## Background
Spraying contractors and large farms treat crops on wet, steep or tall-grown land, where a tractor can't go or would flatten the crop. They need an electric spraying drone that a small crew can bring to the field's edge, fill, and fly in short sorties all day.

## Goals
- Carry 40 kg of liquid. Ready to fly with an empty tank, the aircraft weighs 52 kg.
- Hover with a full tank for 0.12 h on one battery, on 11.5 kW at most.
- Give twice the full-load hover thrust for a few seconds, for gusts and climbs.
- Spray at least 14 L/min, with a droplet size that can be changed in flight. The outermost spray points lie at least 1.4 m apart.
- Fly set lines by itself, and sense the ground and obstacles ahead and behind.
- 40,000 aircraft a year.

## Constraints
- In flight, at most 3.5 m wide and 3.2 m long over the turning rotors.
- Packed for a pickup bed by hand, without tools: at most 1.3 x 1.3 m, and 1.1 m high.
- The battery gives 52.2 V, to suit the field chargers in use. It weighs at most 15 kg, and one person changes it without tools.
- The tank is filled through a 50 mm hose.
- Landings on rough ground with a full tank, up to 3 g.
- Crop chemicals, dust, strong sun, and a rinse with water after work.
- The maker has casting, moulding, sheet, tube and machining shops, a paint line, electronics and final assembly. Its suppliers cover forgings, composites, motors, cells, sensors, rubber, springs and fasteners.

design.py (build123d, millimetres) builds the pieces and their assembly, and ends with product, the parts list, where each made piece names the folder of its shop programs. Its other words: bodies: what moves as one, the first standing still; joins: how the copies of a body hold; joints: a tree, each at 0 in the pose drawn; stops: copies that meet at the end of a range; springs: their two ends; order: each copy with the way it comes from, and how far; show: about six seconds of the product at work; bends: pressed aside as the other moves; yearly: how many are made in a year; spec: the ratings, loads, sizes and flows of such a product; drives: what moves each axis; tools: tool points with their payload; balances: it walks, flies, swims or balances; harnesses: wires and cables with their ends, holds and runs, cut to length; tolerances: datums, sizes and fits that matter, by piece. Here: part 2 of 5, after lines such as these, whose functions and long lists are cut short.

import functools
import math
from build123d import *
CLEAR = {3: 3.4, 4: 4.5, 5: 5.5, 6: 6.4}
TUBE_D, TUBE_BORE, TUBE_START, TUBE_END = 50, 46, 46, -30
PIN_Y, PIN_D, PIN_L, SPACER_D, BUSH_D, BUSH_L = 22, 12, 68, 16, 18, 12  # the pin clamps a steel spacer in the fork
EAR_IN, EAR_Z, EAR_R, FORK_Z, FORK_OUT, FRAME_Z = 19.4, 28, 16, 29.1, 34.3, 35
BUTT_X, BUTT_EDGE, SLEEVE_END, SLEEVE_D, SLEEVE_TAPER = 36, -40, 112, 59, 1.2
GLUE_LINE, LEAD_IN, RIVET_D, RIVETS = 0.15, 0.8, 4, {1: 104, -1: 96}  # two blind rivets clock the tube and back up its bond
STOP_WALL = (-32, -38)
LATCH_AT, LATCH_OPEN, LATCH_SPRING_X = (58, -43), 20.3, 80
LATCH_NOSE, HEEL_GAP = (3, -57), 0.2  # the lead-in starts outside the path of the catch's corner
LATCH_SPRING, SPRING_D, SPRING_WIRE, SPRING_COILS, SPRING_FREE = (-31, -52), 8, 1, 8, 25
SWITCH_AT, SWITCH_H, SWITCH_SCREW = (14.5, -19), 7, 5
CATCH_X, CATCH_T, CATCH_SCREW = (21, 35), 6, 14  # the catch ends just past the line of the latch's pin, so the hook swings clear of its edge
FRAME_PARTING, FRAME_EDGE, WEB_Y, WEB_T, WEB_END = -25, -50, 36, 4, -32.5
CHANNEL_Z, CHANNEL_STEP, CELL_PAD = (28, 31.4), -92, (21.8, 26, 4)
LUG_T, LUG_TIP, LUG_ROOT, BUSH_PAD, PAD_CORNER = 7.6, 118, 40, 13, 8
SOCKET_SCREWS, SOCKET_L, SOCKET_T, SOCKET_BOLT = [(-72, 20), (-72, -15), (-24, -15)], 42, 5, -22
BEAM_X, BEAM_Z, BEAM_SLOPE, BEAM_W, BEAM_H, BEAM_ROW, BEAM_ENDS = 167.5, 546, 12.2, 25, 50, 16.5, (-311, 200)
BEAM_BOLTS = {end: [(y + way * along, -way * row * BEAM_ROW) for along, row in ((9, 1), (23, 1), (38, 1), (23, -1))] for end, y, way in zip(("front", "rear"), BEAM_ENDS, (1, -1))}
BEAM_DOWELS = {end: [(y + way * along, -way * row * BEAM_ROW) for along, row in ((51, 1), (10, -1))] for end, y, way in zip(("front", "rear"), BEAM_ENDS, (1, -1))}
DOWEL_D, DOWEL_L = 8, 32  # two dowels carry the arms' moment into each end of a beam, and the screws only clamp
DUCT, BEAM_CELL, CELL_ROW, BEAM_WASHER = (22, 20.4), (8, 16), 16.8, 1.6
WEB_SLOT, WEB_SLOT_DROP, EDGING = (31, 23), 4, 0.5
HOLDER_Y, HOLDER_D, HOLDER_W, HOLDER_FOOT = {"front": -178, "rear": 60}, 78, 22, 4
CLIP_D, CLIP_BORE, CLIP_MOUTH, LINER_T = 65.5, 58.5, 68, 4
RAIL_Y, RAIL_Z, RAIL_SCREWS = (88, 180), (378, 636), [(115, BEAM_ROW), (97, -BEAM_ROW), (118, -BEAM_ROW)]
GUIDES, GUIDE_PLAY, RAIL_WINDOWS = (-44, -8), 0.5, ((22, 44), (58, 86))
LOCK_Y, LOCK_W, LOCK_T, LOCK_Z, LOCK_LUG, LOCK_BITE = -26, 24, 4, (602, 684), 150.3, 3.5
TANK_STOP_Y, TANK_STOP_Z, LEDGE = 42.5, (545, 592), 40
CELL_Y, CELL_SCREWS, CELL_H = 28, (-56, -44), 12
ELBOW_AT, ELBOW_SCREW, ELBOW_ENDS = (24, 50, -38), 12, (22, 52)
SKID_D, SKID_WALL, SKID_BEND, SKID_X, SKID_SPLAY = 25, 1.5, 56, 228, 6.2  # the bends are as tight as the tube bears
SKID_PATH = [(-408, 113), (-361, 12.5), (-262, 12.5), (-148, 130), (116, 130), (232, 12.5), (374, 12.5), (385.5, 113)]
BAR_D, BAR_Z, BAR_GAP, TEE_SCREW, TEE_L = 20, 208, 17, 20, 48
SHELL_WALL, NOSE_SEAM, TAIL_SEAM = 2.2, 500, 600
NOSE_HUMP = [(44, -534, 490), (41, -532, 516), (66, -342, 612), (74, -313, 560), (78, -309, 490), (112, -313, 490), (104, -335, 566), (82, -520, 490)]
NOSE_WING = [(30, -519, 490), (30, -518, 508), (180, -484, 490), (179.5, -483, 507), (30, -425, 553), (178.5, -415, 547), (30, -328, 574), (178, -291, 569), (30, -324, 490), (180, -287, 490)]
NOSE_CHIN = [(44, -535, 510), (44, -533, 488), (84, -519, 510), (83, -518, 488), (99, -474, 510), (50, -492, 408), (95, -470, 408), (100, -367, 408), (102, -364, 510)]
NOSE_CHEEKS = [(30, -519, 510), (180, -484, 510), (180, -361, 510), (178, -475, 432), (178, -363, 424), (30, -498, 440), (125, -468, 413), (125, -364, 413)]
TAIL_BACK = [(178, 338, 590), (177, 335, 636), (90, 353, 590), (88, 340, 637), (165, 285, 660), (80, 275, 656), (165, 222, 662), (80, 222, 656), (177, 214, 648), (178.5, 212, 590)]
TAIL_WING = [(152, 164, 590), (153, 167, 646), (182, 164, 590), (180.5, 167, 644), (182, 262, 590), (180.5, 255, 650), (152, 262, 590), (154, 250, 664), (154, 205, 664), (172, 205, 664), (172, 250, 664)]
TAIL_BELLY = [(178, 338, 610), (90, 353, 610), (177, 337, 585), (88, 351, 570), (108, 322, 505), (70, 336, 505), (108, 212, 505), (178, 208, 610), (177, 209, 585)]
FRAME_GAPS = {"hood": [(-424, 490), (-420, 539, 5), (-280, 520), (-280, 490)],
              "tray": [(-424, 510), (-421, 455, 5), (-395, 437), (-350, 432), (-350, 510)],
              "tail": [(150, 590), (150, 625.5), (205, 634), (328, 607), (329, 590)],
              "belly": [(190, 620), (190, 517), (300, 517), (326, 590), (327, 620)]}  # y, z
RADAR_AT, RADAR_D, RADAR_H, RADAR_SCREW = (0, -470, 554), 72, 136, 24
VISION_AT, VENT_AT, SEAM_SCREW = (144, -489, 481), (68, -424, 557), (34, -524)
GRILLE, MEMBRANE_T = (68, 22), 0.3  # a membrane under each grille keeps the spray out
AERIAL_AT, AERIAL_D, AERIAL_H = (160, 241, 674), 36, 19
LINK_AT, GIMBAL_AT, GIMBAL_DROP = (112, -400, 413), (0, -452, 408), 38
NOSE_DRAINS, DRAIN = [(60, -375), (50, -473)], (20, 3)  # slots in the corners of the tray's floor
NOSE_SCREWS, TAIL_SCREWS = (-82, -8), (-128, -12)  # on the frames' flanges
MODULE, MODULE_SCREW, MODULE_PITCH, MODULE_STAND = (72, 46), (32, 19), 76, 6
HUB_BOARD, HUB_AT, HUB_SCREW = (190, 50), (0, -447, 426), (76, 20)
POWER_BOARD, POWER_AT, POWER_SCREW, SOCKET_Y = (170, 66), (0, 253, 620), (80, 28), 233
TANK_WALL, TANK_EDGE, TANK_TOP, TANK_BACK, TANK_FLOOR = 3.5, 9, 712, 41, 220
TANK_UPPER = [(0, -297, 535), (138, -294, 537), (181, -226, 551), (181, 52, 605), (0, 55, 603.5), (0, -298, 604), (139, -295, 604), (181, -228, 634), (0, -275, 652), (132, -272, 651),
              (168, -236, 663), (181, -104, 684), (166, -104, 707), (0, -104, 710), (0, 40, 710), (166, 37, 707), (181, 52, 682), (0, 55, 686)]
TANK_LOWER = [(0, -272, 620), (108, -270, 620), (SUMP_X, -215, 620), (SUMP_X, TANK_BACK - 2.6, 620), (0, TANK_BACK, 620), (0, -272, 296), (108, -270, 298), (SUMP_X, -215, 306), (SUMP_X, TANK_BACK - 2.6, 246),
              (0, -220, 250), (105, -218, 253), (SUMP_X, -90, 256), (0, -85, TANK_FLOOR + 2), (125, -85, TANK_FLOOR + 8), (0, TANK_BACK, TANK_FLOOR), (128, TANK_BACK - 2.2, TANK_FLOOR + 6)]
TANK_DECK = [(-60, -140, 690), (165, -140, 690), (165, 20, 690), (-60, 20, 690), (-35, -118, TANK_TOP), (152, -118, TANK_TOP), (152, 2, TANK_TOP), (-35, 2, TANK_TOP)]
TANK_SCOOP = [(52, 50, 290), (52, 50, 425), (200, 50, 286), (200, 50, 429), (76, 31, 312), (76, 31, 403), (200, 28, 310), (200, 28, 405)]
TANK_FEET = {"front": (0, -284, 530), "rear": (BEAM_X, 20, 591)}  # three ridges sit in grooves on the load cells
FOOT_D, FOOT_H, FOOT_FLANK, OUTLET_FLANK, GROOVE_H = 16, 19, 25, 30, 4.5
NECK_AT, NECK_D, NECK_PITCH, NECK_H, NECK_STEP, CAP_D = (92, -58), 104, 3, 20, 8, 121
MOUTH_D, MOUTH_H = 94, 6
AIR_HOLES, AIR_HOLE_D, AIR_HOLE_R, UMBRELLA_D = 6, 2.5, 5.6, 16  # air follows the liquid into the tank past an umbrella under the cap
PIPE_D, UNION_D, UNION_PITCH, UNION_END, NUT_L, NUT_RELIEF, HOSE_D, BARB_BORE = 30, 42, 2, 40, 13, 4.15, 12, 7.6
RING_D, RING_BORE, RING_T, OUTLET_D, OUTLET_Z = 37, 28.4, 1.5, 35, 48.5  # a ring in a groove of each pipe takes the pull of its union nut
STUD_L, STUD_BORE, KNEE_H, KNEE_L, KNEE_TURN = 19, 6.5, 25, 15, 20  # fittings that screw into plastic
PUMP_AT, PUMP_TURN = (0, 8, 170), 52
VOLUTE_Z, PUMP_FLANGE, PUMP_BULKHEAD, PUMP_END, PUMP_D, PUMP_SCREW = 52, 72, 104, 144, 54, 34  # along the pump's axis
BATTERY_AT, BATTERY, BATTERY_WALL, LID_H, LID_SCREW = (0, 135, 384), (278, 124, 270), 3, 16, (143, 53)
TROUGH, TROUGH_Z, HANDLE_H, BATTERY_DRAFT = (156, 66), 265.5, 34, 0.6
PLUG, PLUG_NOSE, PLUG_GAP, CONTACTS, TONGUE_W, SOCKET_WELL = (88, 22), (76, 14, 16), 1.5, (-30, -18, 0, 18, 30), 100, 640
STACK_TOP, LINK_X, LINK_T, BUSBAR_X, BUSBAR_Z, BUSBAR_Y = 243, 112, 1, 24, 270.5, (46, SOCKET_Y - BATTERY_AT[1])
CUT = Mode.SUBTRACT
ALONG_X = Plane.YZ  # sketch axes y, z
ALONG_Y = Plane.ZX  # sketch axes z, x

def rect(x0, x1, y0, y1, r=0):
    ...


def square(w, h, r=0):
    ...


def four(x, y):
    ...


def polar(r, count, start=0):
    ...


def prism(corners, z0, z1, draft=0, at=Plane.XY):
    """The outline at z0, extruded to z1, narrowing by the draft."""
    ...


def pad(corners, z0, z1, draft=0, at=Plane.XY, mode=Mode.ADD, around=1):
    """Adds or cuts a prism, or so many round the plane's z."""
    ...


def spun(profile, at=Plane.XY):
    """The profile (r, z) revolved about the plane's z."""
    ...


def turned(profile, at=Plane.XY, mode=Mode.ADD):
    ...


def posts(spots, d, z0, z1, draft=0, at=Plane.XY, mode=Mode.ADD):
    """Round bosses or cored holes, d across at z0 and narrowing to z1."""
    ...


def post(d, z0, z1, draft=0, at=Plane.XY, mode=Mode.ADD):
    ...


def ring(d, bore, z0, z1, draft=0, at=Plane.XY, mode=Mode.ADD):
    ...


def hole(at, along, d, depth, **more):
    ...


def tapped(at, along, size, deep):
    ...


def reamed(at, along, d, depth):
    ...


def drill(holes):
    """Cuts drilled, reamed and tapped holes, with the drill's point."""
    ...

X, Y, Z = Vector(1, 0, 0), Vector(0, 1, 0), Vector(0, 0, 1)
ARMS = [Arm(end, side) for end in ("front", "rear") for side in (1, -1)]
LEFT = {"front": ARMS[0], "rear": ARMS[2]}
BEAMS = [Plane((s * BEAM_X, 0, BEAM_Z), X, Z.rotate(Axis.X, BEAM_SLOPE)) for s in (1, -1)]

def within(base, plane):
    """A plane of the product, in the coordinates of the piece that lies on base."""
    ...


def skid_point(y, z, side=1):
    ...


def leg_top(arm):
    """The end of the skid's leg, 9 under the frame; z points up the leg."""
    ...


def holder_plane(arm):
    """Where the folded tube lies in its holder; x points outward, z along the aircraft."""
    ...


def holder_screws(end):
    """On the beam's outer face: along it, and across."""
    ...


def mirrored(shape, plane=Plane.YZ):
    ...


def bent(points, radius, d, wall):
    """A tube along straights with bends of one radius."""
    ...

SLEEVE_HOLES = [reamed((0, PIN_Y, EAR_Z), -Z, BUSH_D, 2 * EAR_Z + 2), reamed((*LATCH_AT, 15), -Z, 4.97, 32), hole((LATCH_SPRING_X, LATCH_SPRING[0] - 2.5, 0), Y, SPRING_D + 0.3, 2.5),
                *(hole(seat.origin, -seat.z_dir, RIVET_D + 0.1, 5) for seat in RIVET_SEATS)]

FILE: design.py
def make_root_sleeve(cast=False):
    """Socket for the arm tube, with two hinge ears, a butt flange and the latch's lugs."""
    r, bore = SLEEVE_D / 2, TUBE_D / 2 + GLUE_LINE
    with BuildPart() as part:
        pad(rect(BUTT_EDGE, PIN_Y + EAR_R + 1.5, -32, 32, 5), BUTT_X, BUTT_X + 5, 1, ALONG_X)
        turned([(0, BUTT_X), (r, BUTT_X), (r - SLEEVE_TAPER, SLEEVE_END), (0, SLEEVE_END)], ALONG_X)
        for s in (1, -1):
            ear = prism([(BUTT_X, -28), (BUTT_X, PIN_Y + EAR_R + 0.7), (-EAR_R, PIN_Y + EAR_R - 0.3, 15), (-EAR_R, PIN_Y - 9, 15)], -40, 40)
            add(ear & prism(rect(-60, 60, *sorted((s * EAR_IN, s * (EAR_Z + 0.9)))), BUTT_X, -EAR_R - 1, 0.7, ALONG_X))
            lug = prism([(BUTT_X, -22), (BUTT_X, -51), (LATCH_AT[0] + 6, -50, 6), (LATCH_AT[0] + 20, -22)], -40, 40)
            add(lug & prism(rect(-70, 0, *sorted((s * 8.8, s * 15.2))), BUTT_X, 90, 1, ALONG_X))
        for turn in (0, 40, 90, 135, -40, -90, -135):
            reach = {0: 35.5, 90: 31.5}.get(abs(turn), 40)
            rib = prism([(BUTT_X + 1, 24), (BUTT_X + 1, reach), (88, 30.5), (94, 24)], -5, 5) & prism(rect(10, 60, -2.2, 2.2), BUTT_X, 95, 1, ALONG_X)
            add(rib.rotate(Axis.X, turn))
        pad(rect(-34.2, -26, -6, 6), BUTT_X + 1, LATCH_SPRING_X + 6, 1, ALONG_X)
        posts([(-29, 0)], 5.4, BUTT_X - 1, BUTT_X + 24, 1.5, ALONG_X, CUT)
        seat = [(TUBE_D / 2 - 1.5, TUBE_START), (TUBE_D / 2 - 0.3, SLEEVE_END)] if cast else [(bore, TUBE_START), (bore, SLEEVE_END - LEAD_IN), (bore + LEAD_IN, SLEEVE_END)]
        turned([(0, BUTT_X), (21.5, BUTT_X), (22, TUBE_START), *seat, (0, SLEEVE_END)], ALONG_X, CUT)
        if not cast:
            for s in (1, -1):
                pad(rect(-20, BUTT_X, -40, 45), s * EAR_Z, s * 35, mode=CUT)
            drill(SLEEVE_HOLES)
    return part.part


LATCH_HOLES = [reamed((*LATCH_AT, 8.5), -Z, 5.03, 19), hole((LATCH_SPRING_X, LATCH_SPRING[1] + 2, 0), -Y, SPRING_D + 0.3, 2)]
LATCH_SEAT = -50


def make_arm_latch(cast=False):
    """Hook with a lead-in. Its face reaches past the line of its pin, so the pull can't turn it out; a thumb on the tail lifts it.
    While the arm is folded, the spring holds its heel on the sleeve's flange. The catch is set to it on a 0.05 feeler, with the arm pressed home."""
    hook, top, heel = CATCH_X[0] - 0.05, STOP_WALL[1] - CATCH_T - 0.6, BUTT_EDGE - HEEL_GAP
    with BuildPart() as part:
        for s in (1, -1):
            pad([(hook, STOP_WALL[1] - 0.05), (hook, top), (BUTT_X + 0.5, top, 1), (BUTT_X + 1.5, heel, 1), (46, heel, 2), (52, -36.5, 4), (63, -36.5, 4), (72, LATCH_SEAT, 3), (100, LATCH_SEAT, 8),
                 (111, -46.5, 1.5), (113, -52, 1.5), (101, -55.5, 12), (50, -55.5, 10), (24, -52, 10), (16, LATCH_NOSE[1], 10), (*LATCH_NOSE, 1), (hook - 4, STOP_WALL[1] - 0.05, 1)], 0, s * 8.5, 1)
            posts([LATCH_AT], 4.4, s * 9, 0, 2, mode=CUT)
            posts([(64.5, -49.3), (51.5, -49.3), (42, -47.5), (14.5, -50.5)], 6, s * 9, s * 1.5, 3, mode=CUT)
        if not cast:
            drill(LATCH_HOLES)
    return part.part


SPACER_FIT, SPACER_BORE = SPACER_D - 0.02, PIN_D + 0.1


def make_hinge_spacer():
    r = SPACER_FIT / 2
    return lathed([(SPACER_BORE / 2, -FORK_Z), (r, -FORK_Z), (r, FORK_Z - 0.4), (r - 0.4, FORK_Z), (SPACER_BORE / 2, FORK_Z)])


def make_latch_spring():
    with BuildPart() as part:
        ring(SPRING_D, SPRING_D - 2 * SPRING_WIRE, 0, LATCH_SPRING[0] - LATCH_SPRING[1])
    return part.part


CATCH_SCREWS = [(s * CATCH_SCREW, sum(CATCH_X) / 2) for s in (1, -1)]


def make_latch_catch():
    with BuildPart() as part:
        pad(rect(-20, 20, *CATCH_X, 2), 0, CATCH_T)
        posts(CATCH_SCREWS, 5.8, 0, CATCH_T, mode=CUT)
    return part.part


# ---------------------------------------------------------------- frame and skids
def fork_xy(arm, x, y):
    """A point of the hinge's plane in the fork's."""
    return tuple(arm.fork.to_local_coords(arm.hinge.from_local_coords((x, y, 0))))[:2]


def frame_pockets(end):
    """What the die cores out of the left half: the fork from one side, the channel from the other."""
    arm = LEFT[end]
    fork, lip = within(arm.frame, arm.fork), (WEB_END, WEB_Y - WEB_T)
    heel = fork_xy(arm, 9, STOP_WALL[1])
    mouth = prism([lip, heel, fork_xy(arm, 9, STOP_WALL[0]), fork_xy(arm, 60, STOP_WALL[0]), (60, 60), (WEB_END - 1, 60)], -50, 50) & prism(rect(-FORK_Z - 0.3, FORK_Z + 0.3, -99, 99), 60, -90, 0.6, ALONG_Y)
    channel = prism([lip, heel, (heel[0] + 1, -80), (-260, -80), (-260, lip[1])], -50, 50) & (prism(rect(-CHANNEL_Z[0], CHANNEL_Z[0], -270, 20), -80, 40, 0.7, ALONG_Y) + prism(rect(-CHANNEL_Z[1], CHANNEL_Z[1], -270, CHANNEL_STEP, 4), -80, 40, 0.7, ALONG_Y))
    return [pocket.moved(fork.location) for pocket in (mouth, channel)]


def module_plane(k):
    """Board k on the front frame's web, parts toward the nose."""
    frame = LEFT["front"].frame
    return Plane(frame.from_local_coords(((1 - k) * MODULE_PITCH, WEB_Y - WEB_T - MODULE_STAND, -3)), X, -frame.y_dir)


def front_cell():
    """The front load cell's seat on the middle of the frame's upper flange."""
    face = LEFT["front"].flange(0, WEB_Y + 33, True)
    at = face.origin - face.x_dir * ((face.origin.X - 10) / face.x_dir.X)
    return Plane((0, at.Y, at.Z), X, (0, face.z_dir.Y, face.z_dir.Z))


SWITCHES = [Plane(arm.hinge.from_local_coords((SWITCH_AT[0], STOP_WALL[1], arm.up * SWITCH_AT[1])), arm.hinge.x_dir, -arm.hinge.y_dir) for arm in ARMS]
SWITCH_SCREWS = polar(SWITCH_SCREW, 2, 90)
CARRIER_SCREW = (-170, -8)
MODULE_SCREWS = four(*MODULE_SCREW)


def frame_holes(end):
    base, holes = LEFT[end].frame, []
    into = lambda plane: ((p := within(base, plane)).origin, -p.z_dir)
    for arm, beam in zip((a for a in ARMS if a.end == end), BEAMS):
        holes += [reamed(*into(arm.fork.offset(FRAME_Z)), PIN_D + 0.03, 2 * FRAME_Z + 2)]
        holes += [tapped(*into(arm.flange(*at, False)), 5, 10) for at in SOCKET_SCREWS]
        holes += [tapped(*into(Plane(arm.hinge.from_local_coords((x, STOP_WALL[1], z)), z_dir=-arm.hinge.y_dir)), 5, 8) for z, x in CATCH_SCREWS]
        lug = lambda y, z: into(Plane(beam.from_local_coords((-arm.side * BEAM_W / 2, y, z)), z_dir=X * arm.side))
        holes += [tapped(*lug(*at), 6, 10.5) for at in BEAM_BOLTS[end]] + [reamed(*lug(*at), DOWEL_D - 0.03, 10.5) for at in BEAM_DOWELS[end]]
        holes += [tapped(*into(Plane(SWITCHES[ARMS.index(arm)].location * Pos(at))), 3, 7.5) for at in SWITCH_SCREWS]
        covers = [(NOSE_SCREWS, True), (TAIL_SCREWS, False)] + [(CARRIER_SCREW, True)] * (end == "rear")
        holes += [tapped(*into(arm.flange(*at, top)), 4, 9.5 if at == NOSE_SCREWS else 6) for at, top in covers]
    if end == "front":
        holes += [tapped(*into(module_plane(k).shift_origin(module_plane(k).from_local_coords(at))), 3, 5.8) for k in range(3) for at in MODULE_SCREWS]
        holes += [tapped(*into(front_cell().shift_origin(front_cell().from_local_coords((0, y)))), 4, 10) for y in CELL_SCREWS]
    return holes


def lug_middle(end):
    arm = LEFT[end]
    return within(arm.frame, arm.fork).from_local_coords((BEAM_X - BEAM_W / 2 - arm.fork.origin.X, 0, 0)).Z


def web_slot(arm):
    """Where the beam's cables pass a frame's web, on the channel's side; z points to the beam."""
    return Plane(arm.frame.from_local_coords((arm.side * (BEAM_X + 1), WEB_Y - WEB_T, lug_middle(arm.end) - WEB_SLOT_DROP)), arm.frame.z_dir, arm.frame.y_dir)


def end_frame(end, cast):
    """A channel across the aircraft that ends in the arms' forks, with a lug for each side beam."""
    arm = LEFT[end]
    fork, face = within(arm.frame, arm.fork), BEAM_X - BEAM_W / 2
    middle = lug_middle(end)
    plan = [(-250, WEB_Y), (WEB_END + 2, WEB_Y), (WEB_END + 5, 17, 5), (17, 17, 16), (18, FRAME_PARTING), fork_xy(arm, BUTT_X, -20), fork_xy(arm, BUTT_X, STOP_WALL[1]), fork_xy(arm, 9, STOP_WALL[1]), (-60, FRAME_EDGE), (-250, FRAME_EDGE)]
    with BuildPart() as part:
        for y in (-80, 40):
            pad(rect(-FRAME_Z, FRAME_Z, -260, 40), FRAME_PARTING, y, 1, Plane(fork.location * ALONG_Y.location))
        pad(plan, -50, 50, at=fork, mode=Mode.INTERSECT)
        add(frame_pockets(end), mode=CUT)
        tongue = [(WEB_Y - 2, middle - 33), (66, middle - 32, 15), (LUG_TIP, middle - 6, 3), (LUG_TIP, middle + 20, 3), (80, middle + 32.5, 15), (WEB_Y - 2, middle + 33.3)]
        add(prism(rect(middle - 40, middle + 40, face - LUG_T - 0.4, face + 1.15), WEB_Y - 1, LUG_TIP + 1, 0.6, ALONG_Y) & prism(tongue, face - 12, face + 5, at=ALONG_X))
        pad(square(*WEB_SLOT, 11), WEB_T + 0.1, -0.1, 1, within(arm.frame, web_slot(arm)), CUT)
        if not cast:
            pad(rect(middle - 40, middle + 40, face, face + 1.8), LUG_ROOT, LUG_TIP + 1, at=ALONG_Y, mode=CUT)
            for low, high in ((-FORK_Z, FORK_Z), (FORK_OUT, 60), (-60, -FORK_OUT)):
                pad(rect(low, high, -BUSH_PAD - PAD_CORNER, 31, PAD_CORNER), -BUSH_PAD, 20, at=Plane(fork.location * ALONG_Y.location), mode=CUT)
        split(bisect_by=Plane.YZ)
        mirror(about=Plane.YZ)
        if end == "front":
            low, half, reach = CELL_PAD
            pad([(low, -half), (low + 8.5, -half), (low + 6, 0), (low + 8.5, half), (low, half)], WEB_Y - WEB_T + 1, reach, 1, ALONG_Y)
            for k in range(3):
                posts(MODULE_SCREWS, 7.5, -MODULE_STAND - 1, 0, 3, within(arm.frame, module_plane(k)))
        if not cast:
            drill(frame_holes(end))
    return part.part


def make_front_frame(cast=False):
    return end_frame("front", cast)


def make_rear_frame(cast=False):
    return end_frame("rear", cast)


BEAM_HOLES = [*(hole((BEAM_W / 2, y, z), -X, CLEAR[6], BEAM_W + 1) for end in BEAM_BOLTS for y, z in BEAM_BOLTS[end]),
              *(reamed((BEAM_W / 2, y, z), -X, DOWEL_D + 0.02, BEAM_W + 2) for end in BEAM_DOWELS for y, z in BEAM_DOWELS[end]),
              *(tapped((s * BEAM_W / 2, y, z), -s * X, 4, 6.5) for s in (1, -1) for y, z in holder_screws("front") + holder_screws("rear") + RAIL_SCREWS),
              *(tapped((0, CELL_Y + y, BEAM_H / 2), -Z, 4, 5.5) for y in CELL_SCREWS), *(tapped((0, ELBOW_AT[1] + s * ELBOW_SCREW, -BEAM_H / 2), Z, 4, 5.5) for s in (1, -1))]


def beam_section():
    """A duct for the cables between two cells for the screws; sketch axes z, x."""
    with BuildSketch() as section:
        RectangleRounded(BEAM_H, BEAM_W, 3)
        RectangleRounded(*DUCT, 3, mode=CUT)
        with Locations(polar(CELL_ROW, 2)):
            RectangleRounded(*BEAM_CELL, 1, mode=CUT)
    return section.face()


def make_side_beam():
    with BuildPart() as part:
        extrude(ALONG_Y.offset(BEAM_ENDS[0]) * beam_section(), BEAM_ENDS[1] - BEAM_ENDS[0])
        drill(BEAM_HOLES)
    return part.part


def make_duct_grommet():
    """Covers the sawn end of a beam, and shuts its cells."""
    with BuildPart() as part:
        pad(square(BEAM_H, BEAM_W, 3), 0, 2, 3)
        pad(rect(CELL_ROW - BEAM_CELL[0] / 2 + 0.1, CELL_ROW + BEAM_CELL[0] / 2 - 0.1, 0.1 - BEAM_CELL[1] / 2, BEAM_CELL[1] / 2 - 0.1, 1.2), 0, -2, 3, around=2)
        pad(square(DUCT[0] + 1.8, DUCT[1] + 1.8, 3.9), 2, 0, 26, mode=CUT)
    return part.part


def skid_plane(side):
    return Plane(skid_point(0, 0, side), Y, Y.cross(skid_point(0, 100, side) - skid_point(0, 0, side)))


SKID_POINTS = [tuple(skid_plane(1).to_local_coords(p))[:2] + (0,) for p in (leg_top(LEFT["front"]).origin, *(skid_point(*c) for c in SKID_PATH), leg_top(LEFT["rear"]).origin)]


def leg_bolt(arm):
    """The cross bolt's axis; z points outward."""
    return Plane(leg_top(arm).from_local_coords((0, 0, SOCKET_BOLT)), z_dir=skid_plane(arm.side).z_dir * arm.side)


SKID_HOLES = [hole(within(skid_plane(1), leg_bolt(arm).offset(SKID_D / 2)).origin, -Z, CLEAR[5], SKID_D + 1) for arm in LEFT.values()]


def make_skid():
    with BuildPart() as part:
        add(bent(SKID_POINTS, SKID_BEND, SKID_D, SKID_WALL))
        drill(SKID_HOLES)
    return part.part


SOCKET_R = 17


def socket_face(arm):
    return within(leg_top(arm), arm.flange(0, 0, False))


def socket_holes(arm):
    seats = [within(leg_top(arm), arm.flange(*at, False).offset(SOCKET_T)) for at in SOCKET_SCREWS]
    bolt = within(leg_top(arm), leg_bolt(arm).offset(SOCKET_R))
    return [*(hole(s.origin, -s.z_dir, 5.8, SOCKET_T + 1) for s in seats), hole(bolt.origin, -bolt.z_dir, CLEAR[5], 2 * SOCKET_R + 1)]


def leg_socket(arm, cast):
    """A sleeve for the leg, under a plate that lies on the frame."""
    face = socket_face(arm)
    leg = arm.fork.to_local_coords(leg_top(arm).origin)
    corners = [(-82, -24, 8), (-15, -24, 8), (-15, leg.Y - 14, 8), (leg.X + 19, leg.Y + 21, 17), (leg.X - 14, leg.Y + 21, 10), (-82, 29, 7)]
    with BuildPart() as part:
        pad([(*tuple(within(leg_top(arm), arm.flange(x, y, False)).origin)[:2], r) for x, y, r in corners], 40, -40, 1)
        pad(square(400, 400), 0, SOCKET_T, at=face, mode=Mode.INTERSECT)
        add(spun([(0, 30), (SOCKET_R + 0.8, 30), (SOCKET_R - 0.45, -SOCKET_L), (0, -SOCKET_L)]) & prism(square(400, 400), 0, 99, at=face))
        turned([(0, 40), (9, 40), (9.8, 0), (SKID_D / 2 + 0.03, 0), (SKID_D / 2 + 0.42, -SOCKET_L - 1), (0, -SOCKET_L - 1)], mode=CUT)
        if not cast:
            drill(socket_holes(arm))
    return part.part


def make_leg_socket_front_left(cast=False):
    return leg_socket(ARMS[0], cast)


def make_leg_socket_front_right(cast=False):
    return leg_socket(ARMS[1], cast)


def make_leg_socket_rear_left(cast=False):
    return leg_socket(ARMS[2], cast)


def make_leg_socket_rear_right(cast=False):
    return leg_socket(ARMS[3], cast)


BAR_HALF = round(skid_point(0, BAR_Z).X - BAR_GAP - 0.3, 1)
SADDLE = Plane.XY.rotated((0, -SKID_SPLAY, 0))
SADDLE_AXIS = Plane((0, 0, 0), -SADDLE.z_dir, SADDLE.x_dir)
TEE_SCREWS = polar(TEE_SCREW, 2, 90)


def make_cross_bar():
    with BuildPart() as part:
        ring(BAR_D, BAR_D - 2 * SKID_WALL, -BAR_HALF, BAR_HALF)
    return part.part


def saddle(way):
    """Half a collar on the leg, with two ears."""
    with BuildPart() as part:
        post(SKID_D + 7, -30, 30, at=SADDLE_AXIS)
        pad(square(70, 60), 0, way * 4.5, at=SADDLE)
        pad([(22, -16.5, 2), (22, 16.5, 2), (7, 27, 5), (-7, 27, 5), (-22, 16.5, 2), (-22, -16.5, 2), (-7, -27, 5), (7, -27, 5)], -way * 4, way * 22, 1, mode=Mode.INTERSECT)
        pad(square(90, 90), way * 0.5, -way * 30, at=SADDLE, mode=CUT)
    return part.part


def make_cross_bar_tee():
    with BuildPart() as part:
        add(saddle(1))
        turned([(0, 3), (13.6, 3), (12.9, TEE_L), (0, TEE_L)])
        posts(TEE_SCREWS, 8.6, 2, 13, 1.5)
        post(SKID_D, -40, 40, at=SADDLE_AXIS, mode=CUT)
        turned([(0, 0), (8.8, 0), (9.1, BAR_GAP), (BAR_D / 2 + 0.02, BAR_GAP), (BAR_D / 2 + 0.32, TEE_L + 1), (0, TEE_L + 1)], mode=CUT)
        posts(TEE_SCREWS, 3.2, -1, 14, 0.5, mode=CUT)
    return part.part


def make_tee_strap():
    with BuildPart() as part:
        add(saddle(-1))
        posts(TEE_SCREWS, 8.6, -2, -5.5, 1.5)
        post(SKID_D, -40, 40, at=SADDLE_AXIS, mode=CUT)
        posts(TEE_SCREWS, 4.5, 1, -7, 1, mode=CUT)
    return part.part


def holder_holes(end):
    spots = [holder_plane(LEFT[end]).to_local_coords(BEAMS[0].from_local_coords((BEAM_W / 2 + HOLDER_FOOT, y, z))) for y, z in holder_screws(end)[:2]]
    return [hole(p, -X, CLEAR[4], HOLDER_FOOT + 1) for p in spots]


def holder_mouth(end):
    """In the holder's plane; x is the way the tube swings out."""
    fork = within(holder_plane(LEFT[end]), LEFT[end].fork)
    out = fork.z_dir.cross(fork.origin)
    return Plane((0, 0, 0), (out.X, out.Y, 0), Z)


MOUTH_EDGE = polar(60, 1, CLIP_MOUTH)[0]
CLIP_GAP = [(0, 0), (MOUTH_EDGE[0], -MOUTH_EDGE[1]), (60, -60), (60, 60), MOUTH_EDGE]
CLIP_SEAT = [(CLIP_BORE / 2 + 0.12, -HOLDER_W / 2), (CLIP_BORE / 2, 0), (CLIP_BORE / 2 + 0.12, HOLDER_W / 2)]


def arm_holder(end, moulded):
    """A ribbed, open ring on a stalk; the folded arm squeezes in past the ends of its rubber liner."""
    spots = [Vector(h["at"]) for h in holder_holes(end)]
    foot, low, high, half = spots[0].X, min(p.Y for p in spots) - 8, max(p.Y for p in spots) + 8, HOLDER_W / 2
    with BuildPart() as part:
        for s in (1, -1):
            post(HOLDER_D, 0, s * 1.6, 2)
            pad([(foot - 1, low), (-12, -30), (-12, 30), (foot - 1, high)], 0, s * 1.6, 2)
            for y0, y1 in ((low + 3, -20), (high - 3, 20), ((low + high) / 2, 0)):
                pad([(foot - 1, y0 - 1.7), (-14, y1 - 1.7), (-14, y1 + 1.7), (foot - 1, y0 + 1.7)], 0, s * (half - 1), 1)
            for turn in (75, 95, 115, -75, -95, -115):
                pad(rect(CLIP_BORE / 2, HOLDER_D / 2 - 0.5, -1, 1), 0, s * (half - 2), 1, holder_mouth(end).rotated((0, 0, turn)))
            post(CLIP_D, 0, s * half, 1)
            pad(rect(foot - HOLDER_FOOT - 1, foot + 0.18, low, high), 0, s * 27, 0.6)
        split(bisect_by=ALONG_X.offset(foot - HOLDER_FOOT))
        turned([(0, -half), *CLIP_SEAT, (0, half)], mode=CUT)
        for s in (1, -1):
            pad(CLIP_GAP, s * (half + 1), 0, 1, holder_mouth(end), CUT)
        if not moulded:
            drill(holder_holes(end))
    return part.part


def make_holder_liner():
    r = CLIP_BORE / 2 - LINER_T
    with BuildPart() as part:
        turned([(r, -HOLDER_W / 2), *CLIP_SEAT, (r, HOLDER_W / 2)])
        pad(CLIP_GAP, -HOLDER_W, HOLDER_W, mode=CUT)
    return part.part


def make_front_holder_left(moulded=False):
    return arm_holder("front", moulded)


def make_front_holder_right(moulded=False):
    return mirrored(arm_holder("front", moulded), Plane.XY)


def make_rear_holder_left(moulded=False):
    return arm_holder("rear", moulded)


def make_rear_holder_right(moulded=False):
    return mirrored(arm_holder("rear", moulded), Plane.XY)


RAIL = Plane((BEAM_X - BEAM_W / 2, BATTERY_AT[1], RAIL_Z[0]), Y, X)


def battery_rail(latch):
    """Guides that follow the case's draft and a ledge on the inside, ribs on the outside below the beam, and a tongue behind the tank.
    The latch is a leaf that the battery pushes aside as it drops in; a thumb frees it."""
    y0, y1, high = RAIL_Y[0] - BATTERY_AT[1], RAIL_Y[1] - BATTERY_AT[1], RAIL_Z[1] - RAIL_Z[0]
    stop, low, top = TANK_STOP_Y - BATTERY_AT[1], TANK_STOP_Z[0] - RAIL_Z[0], TANK_STOP_Z[1] - RAIL_Z[0]
    edge, rim = GUIDES[1] + 3, BATTERY_AT[2] + BATTERY[2] - RAIL_Z[0]
    crest = lambda z: (z, BATTERY[0] / 2 + GUIDE_PLAY - (rim - z) * math.tan(math.radians(BATTERY_DRAFT)) - RAIL.origin.X)
    with BuildPart() as part:
        pad([(y0, 0, 4), (y1, 0, 4), (y1, 165), (edge, 170, 3), (edge, high, 2), (y0, high, 2), (y0, top, 6), (stop - 2.5, top), (stop - 2.5, low), (y0, low, 6)], 0, -3, 2)
        pad(rect(stop - 1.7, stop + 1.7, low + 1, top - 1), -2, -24, 1)
        for y in GUIDES:
            add(prism(rect(y - 1.5, y + 1.5, 4, high - 2), -2, -20, 1) & prism([(0, 0), (high, 0), (high, -10), crest(high - 16), crest(0)], y - 2, y + 2, at=ALONG_X))
        pad(rect(y0 + 1, 18, 2, BATTERY_AT[2] - RAIL_Z[0] + 0.3), -2, -LEDGE, 1)
        for y, reach in ((y0 + 3, 158), (-6, 162), (22, 163), (y1 - 3, 163)):
            pad(rect(y - 1.3, y + 1.3, 3, reach), 0, 7, 1.5)
        pad(rect(y0 + 2, y1 - 2, 2, 4.6), 0, 7, 1.5)
        for window in RAIL_WINDOWS:
            pad(rect(LOCK_Y - 8, LOCK_Y + 8, *window, 4), -4, 1, 2, mode=CUT)
        if latch:
            root, tip = (z - RAIL_Z[0] for z in LOCK_Z)
            for s in (1, -1):
                pad(rect(*sorted(LOCK_Y + s * (LOCK_W / 2 + gap) for gap in (-0.2, 3)), root, high + 4, 1.4), -5, 1, 2, mode=CUT)
            pad(rect(LOCK_Y - LOCK_W / 2, LOCK_Y + LOCK_W / 2, root - 10, tip, 5), 0, -LOCK_T, 2)
            for y in (LOCK_Y - 8, LOCK_Y, LOCK_Y + 8):
                nose = LOCK_LUG - LOCK_BITE - RAIL.origin.X
                add(prism(rect(y - 1.8, y + 1.8, rim + 0.3, rim + 20), -2, nose - 1, 0.6) & prism([(rim, 0), (rim + 20, 0), (rim + 2.5, nose), (rim, nose)], y - 2, y + 2, at=ALONG_X))
        posts([tuple(RAIL.to_local_coords(BEAMS[0].from_local_coords((0, y, z))))[:2] for y, z in RAIL_SCREWS], CLEAR[4], 1, -4, mode=CUT)
    return part.part


def make_battery_rail_left():
    return battery_rail(latch=True)


def make_battery_rail_right():
    return mirrored(battery_rail(latch=False), Plane.XY)


# ---------------------------------------------------------------- shells
def both_sides(corners):
    return [*corners, *((-x, y, z) for x, y, z in corners if x)]


def faceted(corners, edge, inset=0):
    """The body over these corners with its edges blended, or the room inside it."""
    with BuildPart() as hull:
        ConvexPolyhedron(corners)
    facets = []
    for face in sorted(hull.faces(), key=lambda f: -f.area):
        if all(face.normal_at().get_angle(other.z_dir) > 6 or face.normal_at().X * other.z_dir.X < 0 and face.center().X * other.origin.X < 0 for other in facets):
            facets.append(Plane(face))
    with BuildPart() as body:
        Box(2000, 2000, 2000)
        for facet in facets:
            split(bisect_by=facet.offset(-edge), keep=Keep.BOTTOM)
        offset(amount=edge - inset, kind=Kind.ARC)
    return body.solid()


def frame_gap(shell):
    """Where the frame passes through a shell's sides."""
    return prism(FRAME_GAPS[shell], -200, 200, at=ALONG_X)


def cell_gap():
    return prism([(490, -18), (546, -15), (546, 15), (490, 18)], -335, -300, at=ALONG_Y)


def shell_seats(end, at, top):
    return [arm.flange(*at, top) for arm in ARMS if arm.end == end]


def well(seat, way, skin, through=5.6):
    """A screw's well, sunk along z (way: up or down from the seat) to a floor that lies on the frame; it widens toward the leaning key."""
    at, beyond = Plane(seat.origin, z_dir=Z * 3 + seat.z_dir * way), lambda gap: prism(square(200, 200), gap, 99, at=seat)
    add(spun([(0, -way * 4), (8, -way * 4), (13.6, way * 70), (0, way * 70)], at) & beyond(0) & skin)
    add(spun([(0, -way * 4), (6, -way * 4), (11.6, way * 70), (0, way * 70)], at) & beyond(SEAT_T), mode=CUT)
    post(through, way * 6, -way * 4, 1, Plane(seat.origin), CUT)


SEAT_T = 2.5
RADAR = Plane(RADAR_AT)
SEAM_SEATS = [Plane((s * SEAM_SCREW[0], SEAM_SCREW[1], NOSE_SEAM)) for s in (1, -1)]


@functools.cache
def hood_form(w=0):
    wing = faceted(NOSE_WING, 4, w)
    with BuildPart() as part:
        add([faceted(both_sides(NOSE_HUMP), 5, w), wing, wing.mirror(Plane.YZ)])
        turned([(0, -40), (50 - w, -40), (43 - w, -w), (0, -w)], RADAR)
        turned([(0, -w), (44 + w, -w), (64 + w, 50), (0, 50)], RADAR, CUT)
        split(bisect_by=Plane.XY.offset(NOSE_SEAM - bool(w)))
    return part.part


def vent_holes():
    return [hole(vent.from_local_coords((11 * k, 0)), -vent.z_dir, 9, SHELL_WALL + 0.5) for vent in (vent_plane(1), vent_plane(-1)) for k in range(-2, 3)]


def make_nose_hood(moulded=False):
    """Front cover: four screws free it, with the radar on it, and lay the plugs open."""
    with BuildPart() as part:
        add(hood_form())
        add(hood_form(SHELL_WALL), mode=CUT)
        add(frame_gap("hood"), mode=CUT)
        add(cell_gap(), mode=CUT)
        for seat in shell_seats("front", NOSE_SCREWS, True):
            well(seat, 1, hood_form(1))
        for at in SEAM_SEATS:
            add(spun([(0, 0), (5.2, 0), (5.8, 30), (0, 30)], at) & hood_form(1))
            turned([(0, -1), (1.65, -1), (1.75, SEAT_T), (3.3, SEAT_T), (3.9, 30), (0, 30)], at, CUT)
        post(26, 1, -4, 2, RADAR, CUT)
        posts(polar(RADAR_SCREW, 3, 90), 4.6, 1, -4, 1, RADAR, CUT)
        if not moulded:
            drill(vent_holes())
    return part.part


def facet_under(form, point):
    """The plane of the form's facet nearest to a point."""
    face = min(form.faces().filter_by(GeomType.PLANE), key=lambda f: f.distance_to(point))
    normal = face.normal_at()
    return Plane(Vector(point) - normal * (Vector(point) - face.center()).dot(normal), Z.cross(normal), normal)


def vent_plane(side):
    facet = facet_under(hood_form(), (side * VENT_AT[0], *VENT_AT[1:]))
    ridge = Vector(NOSE_HUMP[2]) - Vector(NOSE_HUMP[1])
    ridge = Vector(side * ridge.X, ridge.Y, ridge.Z)
    return Plane(facet.origin, ridge - facet.z_dir * ridge.dot(facet.z_dir), facet.z_dir)


def make_vent_grille():
    with BuildPart() as part:
        pad(square(*GRILLE, 3), 0, 2, 10)
        for k in range(-5, 6):
            pad(rect(5.5 * k - 1.2, 5.5 * k + 1.2, -8, 8), 3, -1, 2, mode=CUT)
    return part.part


@functools.cache
def tray_form(w=0):
    with BuildPart() as part:
        add([faceted(both_sides(NOSE_CHIN), 5, w), faceted(both_sides(NOSE_CHEEKS), 4, w)])
        split(bisect_by=Plane.XY.offset(NOSE_SEAM + bool(w)), keep=Keep.BOTTOM)
    return part.part


def vision_plane(side):
    return facet_under(tray_form(), (side * VISION_AT[0], *VISION_AT[1:]))


VISION_SCREWS, GIMBAL_SCREWS = polar(19, 2), polar(24, 2)
HUB_SCREWS = [(HUB_AT[0] + x, HUB_AT[1] + y) for x, y in four(*HUB_SCREW)]


def wall_holes(plane, screws):
    """For a unit on a side wall: its cable in the middle, and its screws."""
    return [hole(plane.from_local_coords(at), -plane.z_dir, d, SHELL_WALL + 1) for at, d in (((0, 0), 12), *((s, CLEAR[4]) for s in screws))]


def tray_holes():
    return [h for s in (1, -1) for h in wall_holes(vision_plane(s), VISION_SCREWS)]

def make_nose_tray(moulded=False):
    with BuildPart() as part:
        add(tray_form())
        add(tray_form(SHELL_WALL), mode=CUT)
        add(frame_gap("tray"), mode=CUT)
        for seat in shell_seats("front", TAIL_SCREWS, False):
            well(seat, -1, tray_form(1))
        for at in SEAM_SEATS:
            add(spun([(0, 0), (2.9, 0), (3.4, -50), (0, -50)], at) & tray_form(1))
            post(2.4, 0, -20, 0.5, at, CUT)
        posts(HUB_SCREWS, 6, GIMBAL_AT[2] + 1.5, HUB_AT[2], 0.6)
        posts(HUB_SCREWS, 2.4, HUB_AT[2] + 1, HUB_AT[2] - 9.5, 0.5, mode=CUT)
        posts(GIMBAL_SCREWS, 4.6, -1, 4, 1, Plane(GIMBAL_AT), CUT)
        post(16, -1, 4, 1, Plane(GIMBAL_AT), CUT)
        posts([(s * LINK_AT[0], LINK_AT[1]) for s in (1, -1)], 6.5, LINK_AT[2] - 1, LINK_AT[2] + 4, 1, mode=CUT)
        for at in both_sides([(x, y, GIMBAL_AT[2]) for x, y in NOSE_DRAINS]):
            pad(square(*DRAIN), -1, 4, 2, Plane(at), CUT)
        if not moulded:
            drill(tray_holes())
    return part.part


AERIALS = [Plane((s * AERIAL_AT[0], *AERIAL_AT[1:])) for s in (1, -1)]


@functools.cache
def tail_form(w=0):
    wing = faceted(TAIL_WING, 4, w)
    with BuildPart() as part:
        add([faceted(both_sides(TAIL_BACK), 5, w), wing, wing.mirror(Plane.YZ)])
        for at in AERIALS:
            turned([(0, -30), (20 - w, -30), (18.5 - w, -w), (0, -w)], at)
        pad(rect(-TONGUE_W / 2 - 4 - w, TONGUE_W / 2 + 4 + w, 190, SOCKET_Y + 22 + w, 5 + w), 680, SOCKET_WELL - w, 1.5, mode=CUT)
        split(bisect_by=Plane.XY.offset(TAIL_SEAM - bool(w)))
    return part.part


SOCKET_SEAL, SEAL_WINDOW, SEAL_T = square(PLUG[0] + 12, PLUG[1] + 10, 5), square(PLUG[0] + 0.2, PLUG[1] + 0.2, 4), 3
SOCKET_SEAL_Z = SOCKET_WELL - SHELL_WALL - 2


def make_socket_seal():
    """Closed-cell foam, squeezed by a third under the tail cover's well"""
    with BuildPart() as part:
        pad(SOCKET_SEAL, 0, SEAL_T)
        pad(SEAL_WINDOW, 0, SEAL_T, mode=CUT)
    return part.part


def make_tail_cover():
    """Roofs the power board; only the battery socket passes the floor of its well, which drains forward."""
    with BuildPart() as part:
        add(tail_form())
        add(tail_form(SHELL_WALL), mode=CUT)
        add(frame_gap("tail"), mode=CUT)
        pad(square(PLUG[0] + 1.4, PLUG[1] + 1.4, 4.7), 1, -4, 1.5, Plane((0, SOCKET_Y, SOCKET_WELL)), CUT)
        for seat, at in zip(shell_seats("rear", NOSE_SCREWS, True), AERIALS):
            well(seat, 1, tail_form(1))
            post(10.5, 1, -4, 1, at, CUT)
    return part.part


@functools.cache
def belly_form(w=0):
    with BuildPart() as part:
        add(faceted(both_sides(TAIL_BELLY), 5, w))
        split(bisect_by=Plane.XY.offset(TAIL_SEAM + bool(w)), keep=Keep.BOTTOM)
    return part.part


REAR_RADAR_SCREWS = polar(35, 2)


def rear_radar_plane():
    return facet_under(belly_form(), (0, 344, 538))


def make_tail_tray(moulded=False):
    floor = TAIL_BELLY[4][2]
    with BuildPart() as part:
        add(belly_form())
        add(belly_form(SHELL_WALL), mode=CUT)
        add(frame_gap("belly"), mode=CUT)
        for seat in shell_seats("rear", TAIL_SCREWS, False):
            well(seat, -1, belly_form(1))
        for k in range(-2, 3):
            pad(rect(32 * k - 12, 32 * k + 12, 222, 225), floor - 1, floor + 4, 2, mode=CUT)
        if not moulded:
            drill(wall_holes(rear_radar_plane(), REAR_RADAR_SCREWS))
    return part.part


POWER = Plane(POWER_AT)


def make_power_carrier():
    """Sets the power board level on the leaning rear frame, and insulates it."""
    with BuildPart() as part:
        pad(square(POWER_BOARD[0], POWER_BOARD[1], 5), -4, -6.5, 2, POWER)
        for seat in shell_seats("rear", CARRIER_SCREW, True):
            well(seat, 1, prism(square(200, 200), -5, -50, at=POWER))
        posts(four(*POWER_SCREW), 7, -4, 0, 1, POWER)
        posts(four(36, 26), 6, -4, 0, 1, POWER)
        posts(four(*POWER_SCREW), 2.4, 1, -7, 0.5, POWER, CUT)
    return part.part


# ---------------------------------------------------------------- battery
LID_SCREWS, HANDLE_SCREWS = four(*LID_SCREW), polar(60, 2)


def battery_plan(inset=0):
    """The outline of the case and of the tongue over the plug."""
    x, y, tongue, tip = BATTERY[0] / 2 - inset, BATTERY[1] / 2 - inset, TONGUE_W / 2 - inset, BUSBAR_Y[1] + 18 - inset
    half = [(x, -y, 10 - inset), (x, y, 10 - inset), (tongue, y, 2 + inset), (tongue, tip, 8 - inset)]
    return half + [(-x, y, r) for x, y, r in half[::-1]]


def make_battery_case():
    """Its shelf closes the lid's tongue under the busbars; silicone seals the lid and the plug to it."""
    w, d, h = BATTERY
    with BuildPart() as part:
        pad(square(w, d, 10), h, 0, BATTERY_DRAFT)
        pad(battery_plan(), h, h - BATTERY_WALL, BATTERY_DRAFT)
        for s in (1, -1):
            for y in (GUIDES[0] + 4, GUIDES[1] - 4):
                pad(rect(*sorted((s * (w / 2 - 4), s * (w / 2 + 6))), y - 2.1, y + 2.1), h, 130, 0.55)
        pad(rect(w / 2 - 2, LOCK_LUG, GUIDES[0] + 4, GUIDES[1] - 4), h, h - 4, 1)
        for x, y in LID_SCREWS:
            pad(rect(*sorted((x * 0.95, x * 1.032)), y - 4.2, y + 4.2, 2), h, h - 12, 1)
        pad(square(w - 2 * BATTERY_WALL, d - 2 * BATTERY_WALL, 7), h, BATTERY_WALL, BATTERY_DRAFT, mode=CUT)
        pad(square(PLUG[0] + 0.4, PLUG[1] + 0.4, 4.2), h, h - 4, 1, Plane((0, BUSBAR_Y[1], 0)), CUT)
        posts(LID_SCREWS, 3.2, h + 1, h - 13, 0.5, mode=CUT)
    return part.part


def make_battery_lid():
    """Reaches back over the plug; the handle stands in a trough."""
    h = BATTERY[2]
    with BuildPart() as part:
        pad(battery_plan(), h, h + LID_H, 8)
        for x, y in LID_SCREWS:
            pad(rect(*sorted((x * 0.95, x * 1.032)), y - 4.2, y + 4.2, 2), h, h + 3, 1)
        pad(battery_plan(BATTERY_WALL), h, h + LID_H - BATTERY_WALL, 8, mode=CUT)
        pad(square(*TROUGH, 12), h + LID_H - 1, TROUGH_Z - BATTERY_WALL, 5)
        pad(square(TROUGH[0] - 5.6, TROUGH[1] - 5.6, 9), h + LID_H + 1, TROUGH_Z, 5, mode=CUT)
        posts(HANDLE_SCREWS, CLEAR[5], TROUGH_Z + 1, TROUGH_Z - 4, mode=CUT)
        posts(PLUG_SCREWS, 9, h + LID_H - 1, BUSBAR_Z, 1)
        posts(PLUG_SCREWS, 4.9, h, h + LID_H + 1, 0.6, mode=CUT)
        posts(LID_SCREWS, 4.5, h - 1, h + 4, 1, mode=CUT)
        posts([BUTTON_AT], 12.3, h + LID_H + 1, h + 8, 1, mode=CUT)
    return part.part


BUSBAR = rect(-9, 9, -9, BUSBAR_Y[1] - BUSBAR_Y[0] + 9, 4)
BUSBAR_HOLES = [(0, 0), (0, BUSBAR_Y[1] - BUSBAR_Y[0])]


CELL_LINK = square(36, 60, 3)


def make_cell_link():
    """From an end tab of the stack to the manager's underside."""
    with BuildPart() as part:
        pad(CELL_LINK, 0, LINK_T)
    return part.part


def make_busbar():
    with BuildPart() as part:
        pad(BUSBAR, 0, 3)
        posts(BUSBAR_HOLES, CLEAR[5], 0, 3, mode=CUT)
    return part.part


# ---------------------------------------------------------------- tank and pumps
NECK = Plane((*NECK_AT, TANK_TOP))
OUTLET = Plane(PUMP_AT)
STUB_END = UNION_END - 12
TANK_HOLES = [hole(OUTLET.from_local_coords((0, 0, OUTLET_Z)), Z, 22, TANK_WALL + 2)]


def foot_flank(w=0, sole=FOOT_D / 2, high=FOOT_H, lean=FOOT_FLANK):
    """Half a foot's section, from the sole up; with w, so far inside it."""
    slope = math.tan(math.radians(lean))
    return [(sole - slope * w, w), (sole + slope * (high - 2 * w), high)]


def foot_section():
    return foot_flank() + [(-y, z) for y, z in foot_flank()[::-1]]


@functools.cache
def tank_form(w=0, mouth=MOUTH_H):
    """Faceted top that overhangs the beams, and a sump between them; with w, the room inside."""
    outlet = spun([(0, w), *foot_flank(w, OUTLET_D / 2, 8, OUTLET_FLANK), (0, 8)], OUTLET.offset(OUTLET_Z))
    toe = faceted([(x, y, z) for y in (-11, 25) for x, z in foot_section()], 4.5, w).moved(Pos(TANK_FEET["front"]))
    ridge = faceted([(x, y, z) for x in (-32, 10) for y, z in foot_section()], 4.5, w).moved(Pos(TANK_FEET["rear"]))
    scoop = faceted(TANK_SCOOP, 8, -w)
    neck = spun(rect(0, MOUTH_D / 2 - w, -8, mouth + bool(w)), NECK)
    with BuildPart() as part:
        add(faceted(both_sides(TANK_UPPER), TANK_EDGE, w))
        for body, blend in ((faceted(TANK_DECK, 6, w), 0.5), (faceted(both_sides(TANK_LOWER), TANK_EDGE + 3, w), 3), (neck, 2), *((foot, 0.5) for foot in (outlet, toe, ridge, ridge.mirror(Plane.YZ)))):
            so_far = part.part
            add(body)
            fillet(new_edges(so_far, body, combined=part.part), blend + w)
        add([scoop, scoop.mirror(Plane.YZ)], mode=CUT)
    return part.part


def make_tank():
    with BuildPart() as part:
        add(tank_form())
        add(tank_form(TANK_WALL), mode=CUT)
        drill(TANK_HOLES)
    return part.part


RING_GROOVE = [(PIPE_D / 2, UNION_END - 0.05), (RING_BORE / 2, UNION_END), (RING_BORE / 2, UNION_END + RING_T + 0.1), (PIPE_D / 2, UNION_END + RING_T + 0.15)]
PIPE_END = [(PIPE_D / 2 - 0.6, STUB_END), (PIPE_D / 2 - 0.12, STUB_END + 1.5), *RING_GROOVE]


def make_tank_outlet():
    """Spin-welded under the sump."""
    return lathed([(12, STUB_END), *PIPE_END, (PIPE_D / 2 + 0.1, OUTLET_Z - 2.5), (OUTLET_D / 2, OUTLET_Z - 2.5), (OUTLET_D / 2, OUTLET_Z), (12.3, OUTLET_Z)])


def make_union_ring():
    with BuildPart() as part:
        ring(RING_D, RING_BORE, UNION_END, UNION_END + RING_T)
        pad(rect(10, 20, -1, 1), UNION_END, UNION_END + RING_T, mode=CUT)
    return part.part


CAP_IN = NECK_H + 1.6  # over the squeezed gasket


def make_filler_neck():
    """Threaded collar, spin-welded on the tank's mouth."""
    r, bore = NECK_D / 2, MOUTH_D / 2 + 0.1
    crest = [(r, NECK_STEP), (r - 0.1, NECK_H - 1.5), (r - 1.5, NECK_H)]
    return lathed([(bore + 1.3, 0), (r - 2.7, 0), (r - 2.6, NECK_STEP), *crest, (bore + 0.2, NECK_H), (bore, NECK_STEP), (bore + 0.1, 1.5)])


def nut_bore(d, pitch, mouth, floor, relief, moulded):
    """A nut's inside from its floor out: the core, or the thread with its relief. Threads in plastics are cut, not moulded on an unscrewing core"""
    r, core, top = d / 2, d / 2 - 0.54 * pitch - 0.45, floor - 0.3
    return [(core, floor), (core + 0.2, mouth)] if moulded else [(core, floor), (core, top), (r + 0.3, top), (r + 0.3, top - relief), (r, top - relief), (r, mouth)]


def make_tank_cap(moulded=False):
    with BuildPart() as part:
        turned([*nut_bore(NECK_D, NECK_PITCH, 3, CAP_IN, NUT_RELIEF, moulded), (CAP_D / 2, 3), (CAP_D / 2 - 0.1, 5.5), (NECK_D / 2 + 2.8, 5.5), (NECK_D / 2 + 2.5, CAP_IN + 3, 2), (12, CAP_IN + 3),
                (11, CAP_IN + 7), (3, CAP_IN + 7), (3, CAP_IN + 4.5), (9, CAP_IN + 4.5), (10, CAP_IN)])
        pad(rect(NECK_D / 2 + 1.5, CAP_D / 2 - 0.5, -1.7, 1.7), 5, CAP_IN + 0.5, 1.5, around=16)
        pad(rect(11, NECK_D / 2 - 2, -1.4, 1.4), CAP_IN + 2, CAP_IN + 6, 2, around=8)
        pad(rect(NECK_D / 2 - 3, NECK_D / 2, -8, 8, 1), CAP_IN + 2, CAP_IN + 9, 3, around=8)
        posts(polar(AIR_HOLE_R, AIR_HOLES, 30), AIR_HOLE_D, CAP_IN + 4, CAP_IN + 8, 1, mode=CUT)
    return part.part


def make_cap_vent():
    """Pushed in from inside the cap: suction lifts its lip off the air holes, and sloshing liquid presses it shut. The lip is drawn a tenth into its seat."""
    lip = UMBRELLA_D / 2
    return lathed([(0, -2.2), (3, -2.2), (lip, -0.3), (lip, 0.1), (lip - 0.5, 0.1), (3, -1), (3, 2.5), (3.5, 2.5), (2.7, 4.5), (0, 4.5)])


def make_filler_sieve():
    """Hangs on the tank's mouth, inside the collar and under the cap's seal."""
    r = MOUTH_D / 2 - TANK_WALL
    with BuildPart() as part:
        turned([(0, -40), (r - 5, -40, 4), (r - 0.8, MOUTH_H), (r + 1.9, MOUTH_H), (r + 2, MOUTH_H + 2), (r - 2.5, MOUTH_H + 2), (r - 6.8, -38, 2), (0, -38)])
        pad(rect(14, 34, -0.9, 0.9), -41, -37, 2, mode=CUT, around=18)
    return part.part


GASKET = (NECK_D - 5.4, NECK_D - 13)


def make_cap_gasket():
    with BuildPart() as part:
        ring(*GASKET, 0, 2)
    return part.part


PORTS = [Plane((0, 0, 0), z_dir=way) for way in (X, -X, Z, -Z)]
UNION_RING, GLAND_FLARE, GLAND_LEAD = 3, 0.6, 1.6  # every edge that passes an O-ring has a lead-in


def cross_bore(at):
    """The core of one port: a seat for the O-ring, and a socket for the pipe."""
    r, seat = PIPE_D / 2, PIPE_D / 2 + 0.8 * UNION_RING
    inner = [(0, 0), (r + 0.1, 0)] if at.z_dir.Z else [(0, 8), (11, 8), (11.2, STUB_END - 0.2), (r + 0.35, STUB_END - 0.2)]
    mouth = [(seat + 0.04, UNION_END - GLAND_LEAD), (seat + GLAND_FLARE, UNION_END), (seat + GLAND_FLARE, UNION_END + 1)]
    return spun([*inner, (r + 0.45, UNION_END - 4), (seat, UNION_END - 4), *mouth, (0, UNION_END + 1)], at)


def make_strainer_cross():
    """Takes the tank's outlet above, a pump on each side and the strainer from below."""
    with BuildPart() as part:
        for at in PORTS:
            r = 18.5 if at.z_dir.Z else 14.3
            turned([(0, 0), (r, 0), (r, 23.5), (UNION_D / 2, 26), (UNION_D / 2, UNION_END - 1.5), (UNION_D / 2 - 2, UNION_END), (0, UNION_END)], at)
        add([cross_bore(at) for at in PORTS], mode=CUT)
    return part.part


def make_union_nut(moulded=False):
    r, lip, mouth = UNION_D / 2, PIPE_D / 2 + 0.3, UNION_END - NUT_L
    with BuildPart() as part:
        turned([*nut_bore(UNION_D, UNION_PITCH, mouth, UNION_END, NUT_RELIEF, moulded), (r + 3.2, mouth), (r + 2.9, UNION_END + 3.5, 1.5), (lip, UNION_END + 3.5), (lip, UNION_END)])
        pad(rect(r + 2, r + 6, -1.5, 1.5), mouth, UNION_END + 1.8, 1, around=16)
    return part.part


STRAINER_FLANGE, STRAINER_TOP = 2, UNION_END + 18


def make_strainer_cap():
    """A lobed knob that carries the mesh; a union nut holds it by its flange."""
    r, tip = PIPE_D / 2, UNION_END - 8
    with BuildPart() as part:
        post(UNION_D - 3.5, UNION_END, UNION_END + STRAINER_FLANGE, 2)
        turned([(r - 2.5, UNION_END), (r, UNION_END), (r - 0.06, tip + GLAND_LEAD), (r - GLAND_FLARE, tip), (r - 2.43, tip)])
        post(24, UNION_END + 1, STRAINER_TOP, 1.5)
        pad(rect(11, 14.7, -2, 2), UNION_END + 1, STRAINER_TOP - 1, 1.5, around=6)
        post(19.5, UNION_END - 1, STRAINER_TOP - 2.2, 1.5, mode=CUT)
    return part.part


PUMP_SCREWS = polar(PUMP_SCREW, 4, 45)
SPOUT = Plane((0, 0, VOLUTE_Z + 8), Z, X)
VOLUTE = [(25.2, VOLUTE_Z + 3, 1.5), (25.6, PUMP_FLANGE - 1.6)]
SPOUT_END, CUP_END, SPINDLE_HEAD, INLET_WEB = 52, PUMP_FLANGE + 22, PUMP_FLANGE - 12.2, VOLUTE_Z - 6


def pump_flange(z0, z1):
    pad(square(59, 59, 6), z0, z1, 1)
    post(64, z0, z1, 1)


CASING_HOLES = [tapped(SPOUT.offset(SPOUT_END).origin, -X, 10, STUD_L + 2.5)]


def make_pump_casing(moulded=False):
    """A web across the inlet backs the spindle against the impeller's thrust."""
    with BuildPart() as part:
        turned([(0, STUB_END), *PIPE_END, (PIPE_D / 2 + 0.2, VOLUTE_Z), (28.5, VOLUTE_Z, 4), (29, PUMP_FLANGE), (0, PUMP_FLANGE)])
        pump_flange(PUMP_FLANGE, PUMP_FLANGE - 4)
        post(15.6, 20, SPOUT_END, 0.6, SPOUT)
        gusset = prism(rect(14, 26, -1, 1), VOLUTE_Z + 1, INLET_WEB, 1.5) & spun([(0, INLET_WEB + 0.5), (15, INLET_WEB + 0.5), (26, VOLUTE_Z + 1), (0, VOLUTE_Z + 1)])
        add([gusset.rotate(Axis.Z, 22.5 + 45 * k) for k in range(8)])
        turned([(0, STUB_END - 1), (12.2, STUB_END - 1), (11.9, INLET_WEB), (12.2, VOLUTE_Z + 3), *VOLUTE, (28.4, PUMP_FLANGE - 1.6), (28.5, PUMP_FLANGE + 1), (0, PUMP_FLANGE + 1)], mode=CUT)
        post(BARB_BORE, SPOUT_END + 1, 18, 0.6, SPOUT, CUT)
        posts(PUMP_SCREWS, 3.3, PUMP_FLANGE + 1, PUMP_FLANGE - 5, 0.5, mode=CUT)
        pad(square(2.4, 26), INLET_WEB, VOLUTE_Z + 2, 1)
        post(5, INLET_WEB, SPINDLE_HEAD, 1)
        if not moulded:
            drill(CASING_HOLES)
    return part.part


def make_pump_cup():
    """Parts the liquid from the motor; the magnets pull through its wall."""
    with BuildPart() as part:
        pump_flange(PUMP_FLANGE, PUMP_FLANGE + 2)
        post(31.4, PUMP_FLANGE, CUP_END, 0.7)
        post(28.4, PUMP_FLANGE - 1, CUP_END - 2, 0.7, mode=CUT)
        ring(10.4, 5.9, CUP_END - 1, CUP_END - 8, 0.2)
        posts(PUMP_SCREWS, 3.3, PUMP_FLANGE - 1, PUMP_FLANGE + 3, 0.5, mode=CUT)
    return part.part


HUB_ENDS, HUB_BORE, THRUST_D = (SPINDLE_HEAD + 3.5, CUP_END - 8.4), 8.5, 11
IMPELLER_HOLES = [reamed((0, 0, HUB_ENDS[1]), -Z, HUB_BORE, 25)]


def make_impeller_bush():
    """Runs wet on the ceramic spindle; its flange takes the thrust on the spindle's head."""
    r, face, end = HUB_BORE / 2 + 0.04, HUB_ENDS[0] - 1.5, HUB_ENDS[1] + 0.2
    return lathed([(3.03, face), (THRUST_D / 2, face), (THRUST_D / 2, HUB_ENDS[0]), (r, HUB_ENDS[0]), (r, end - 0.4), (r - 0.3, end), (3.03, end)])
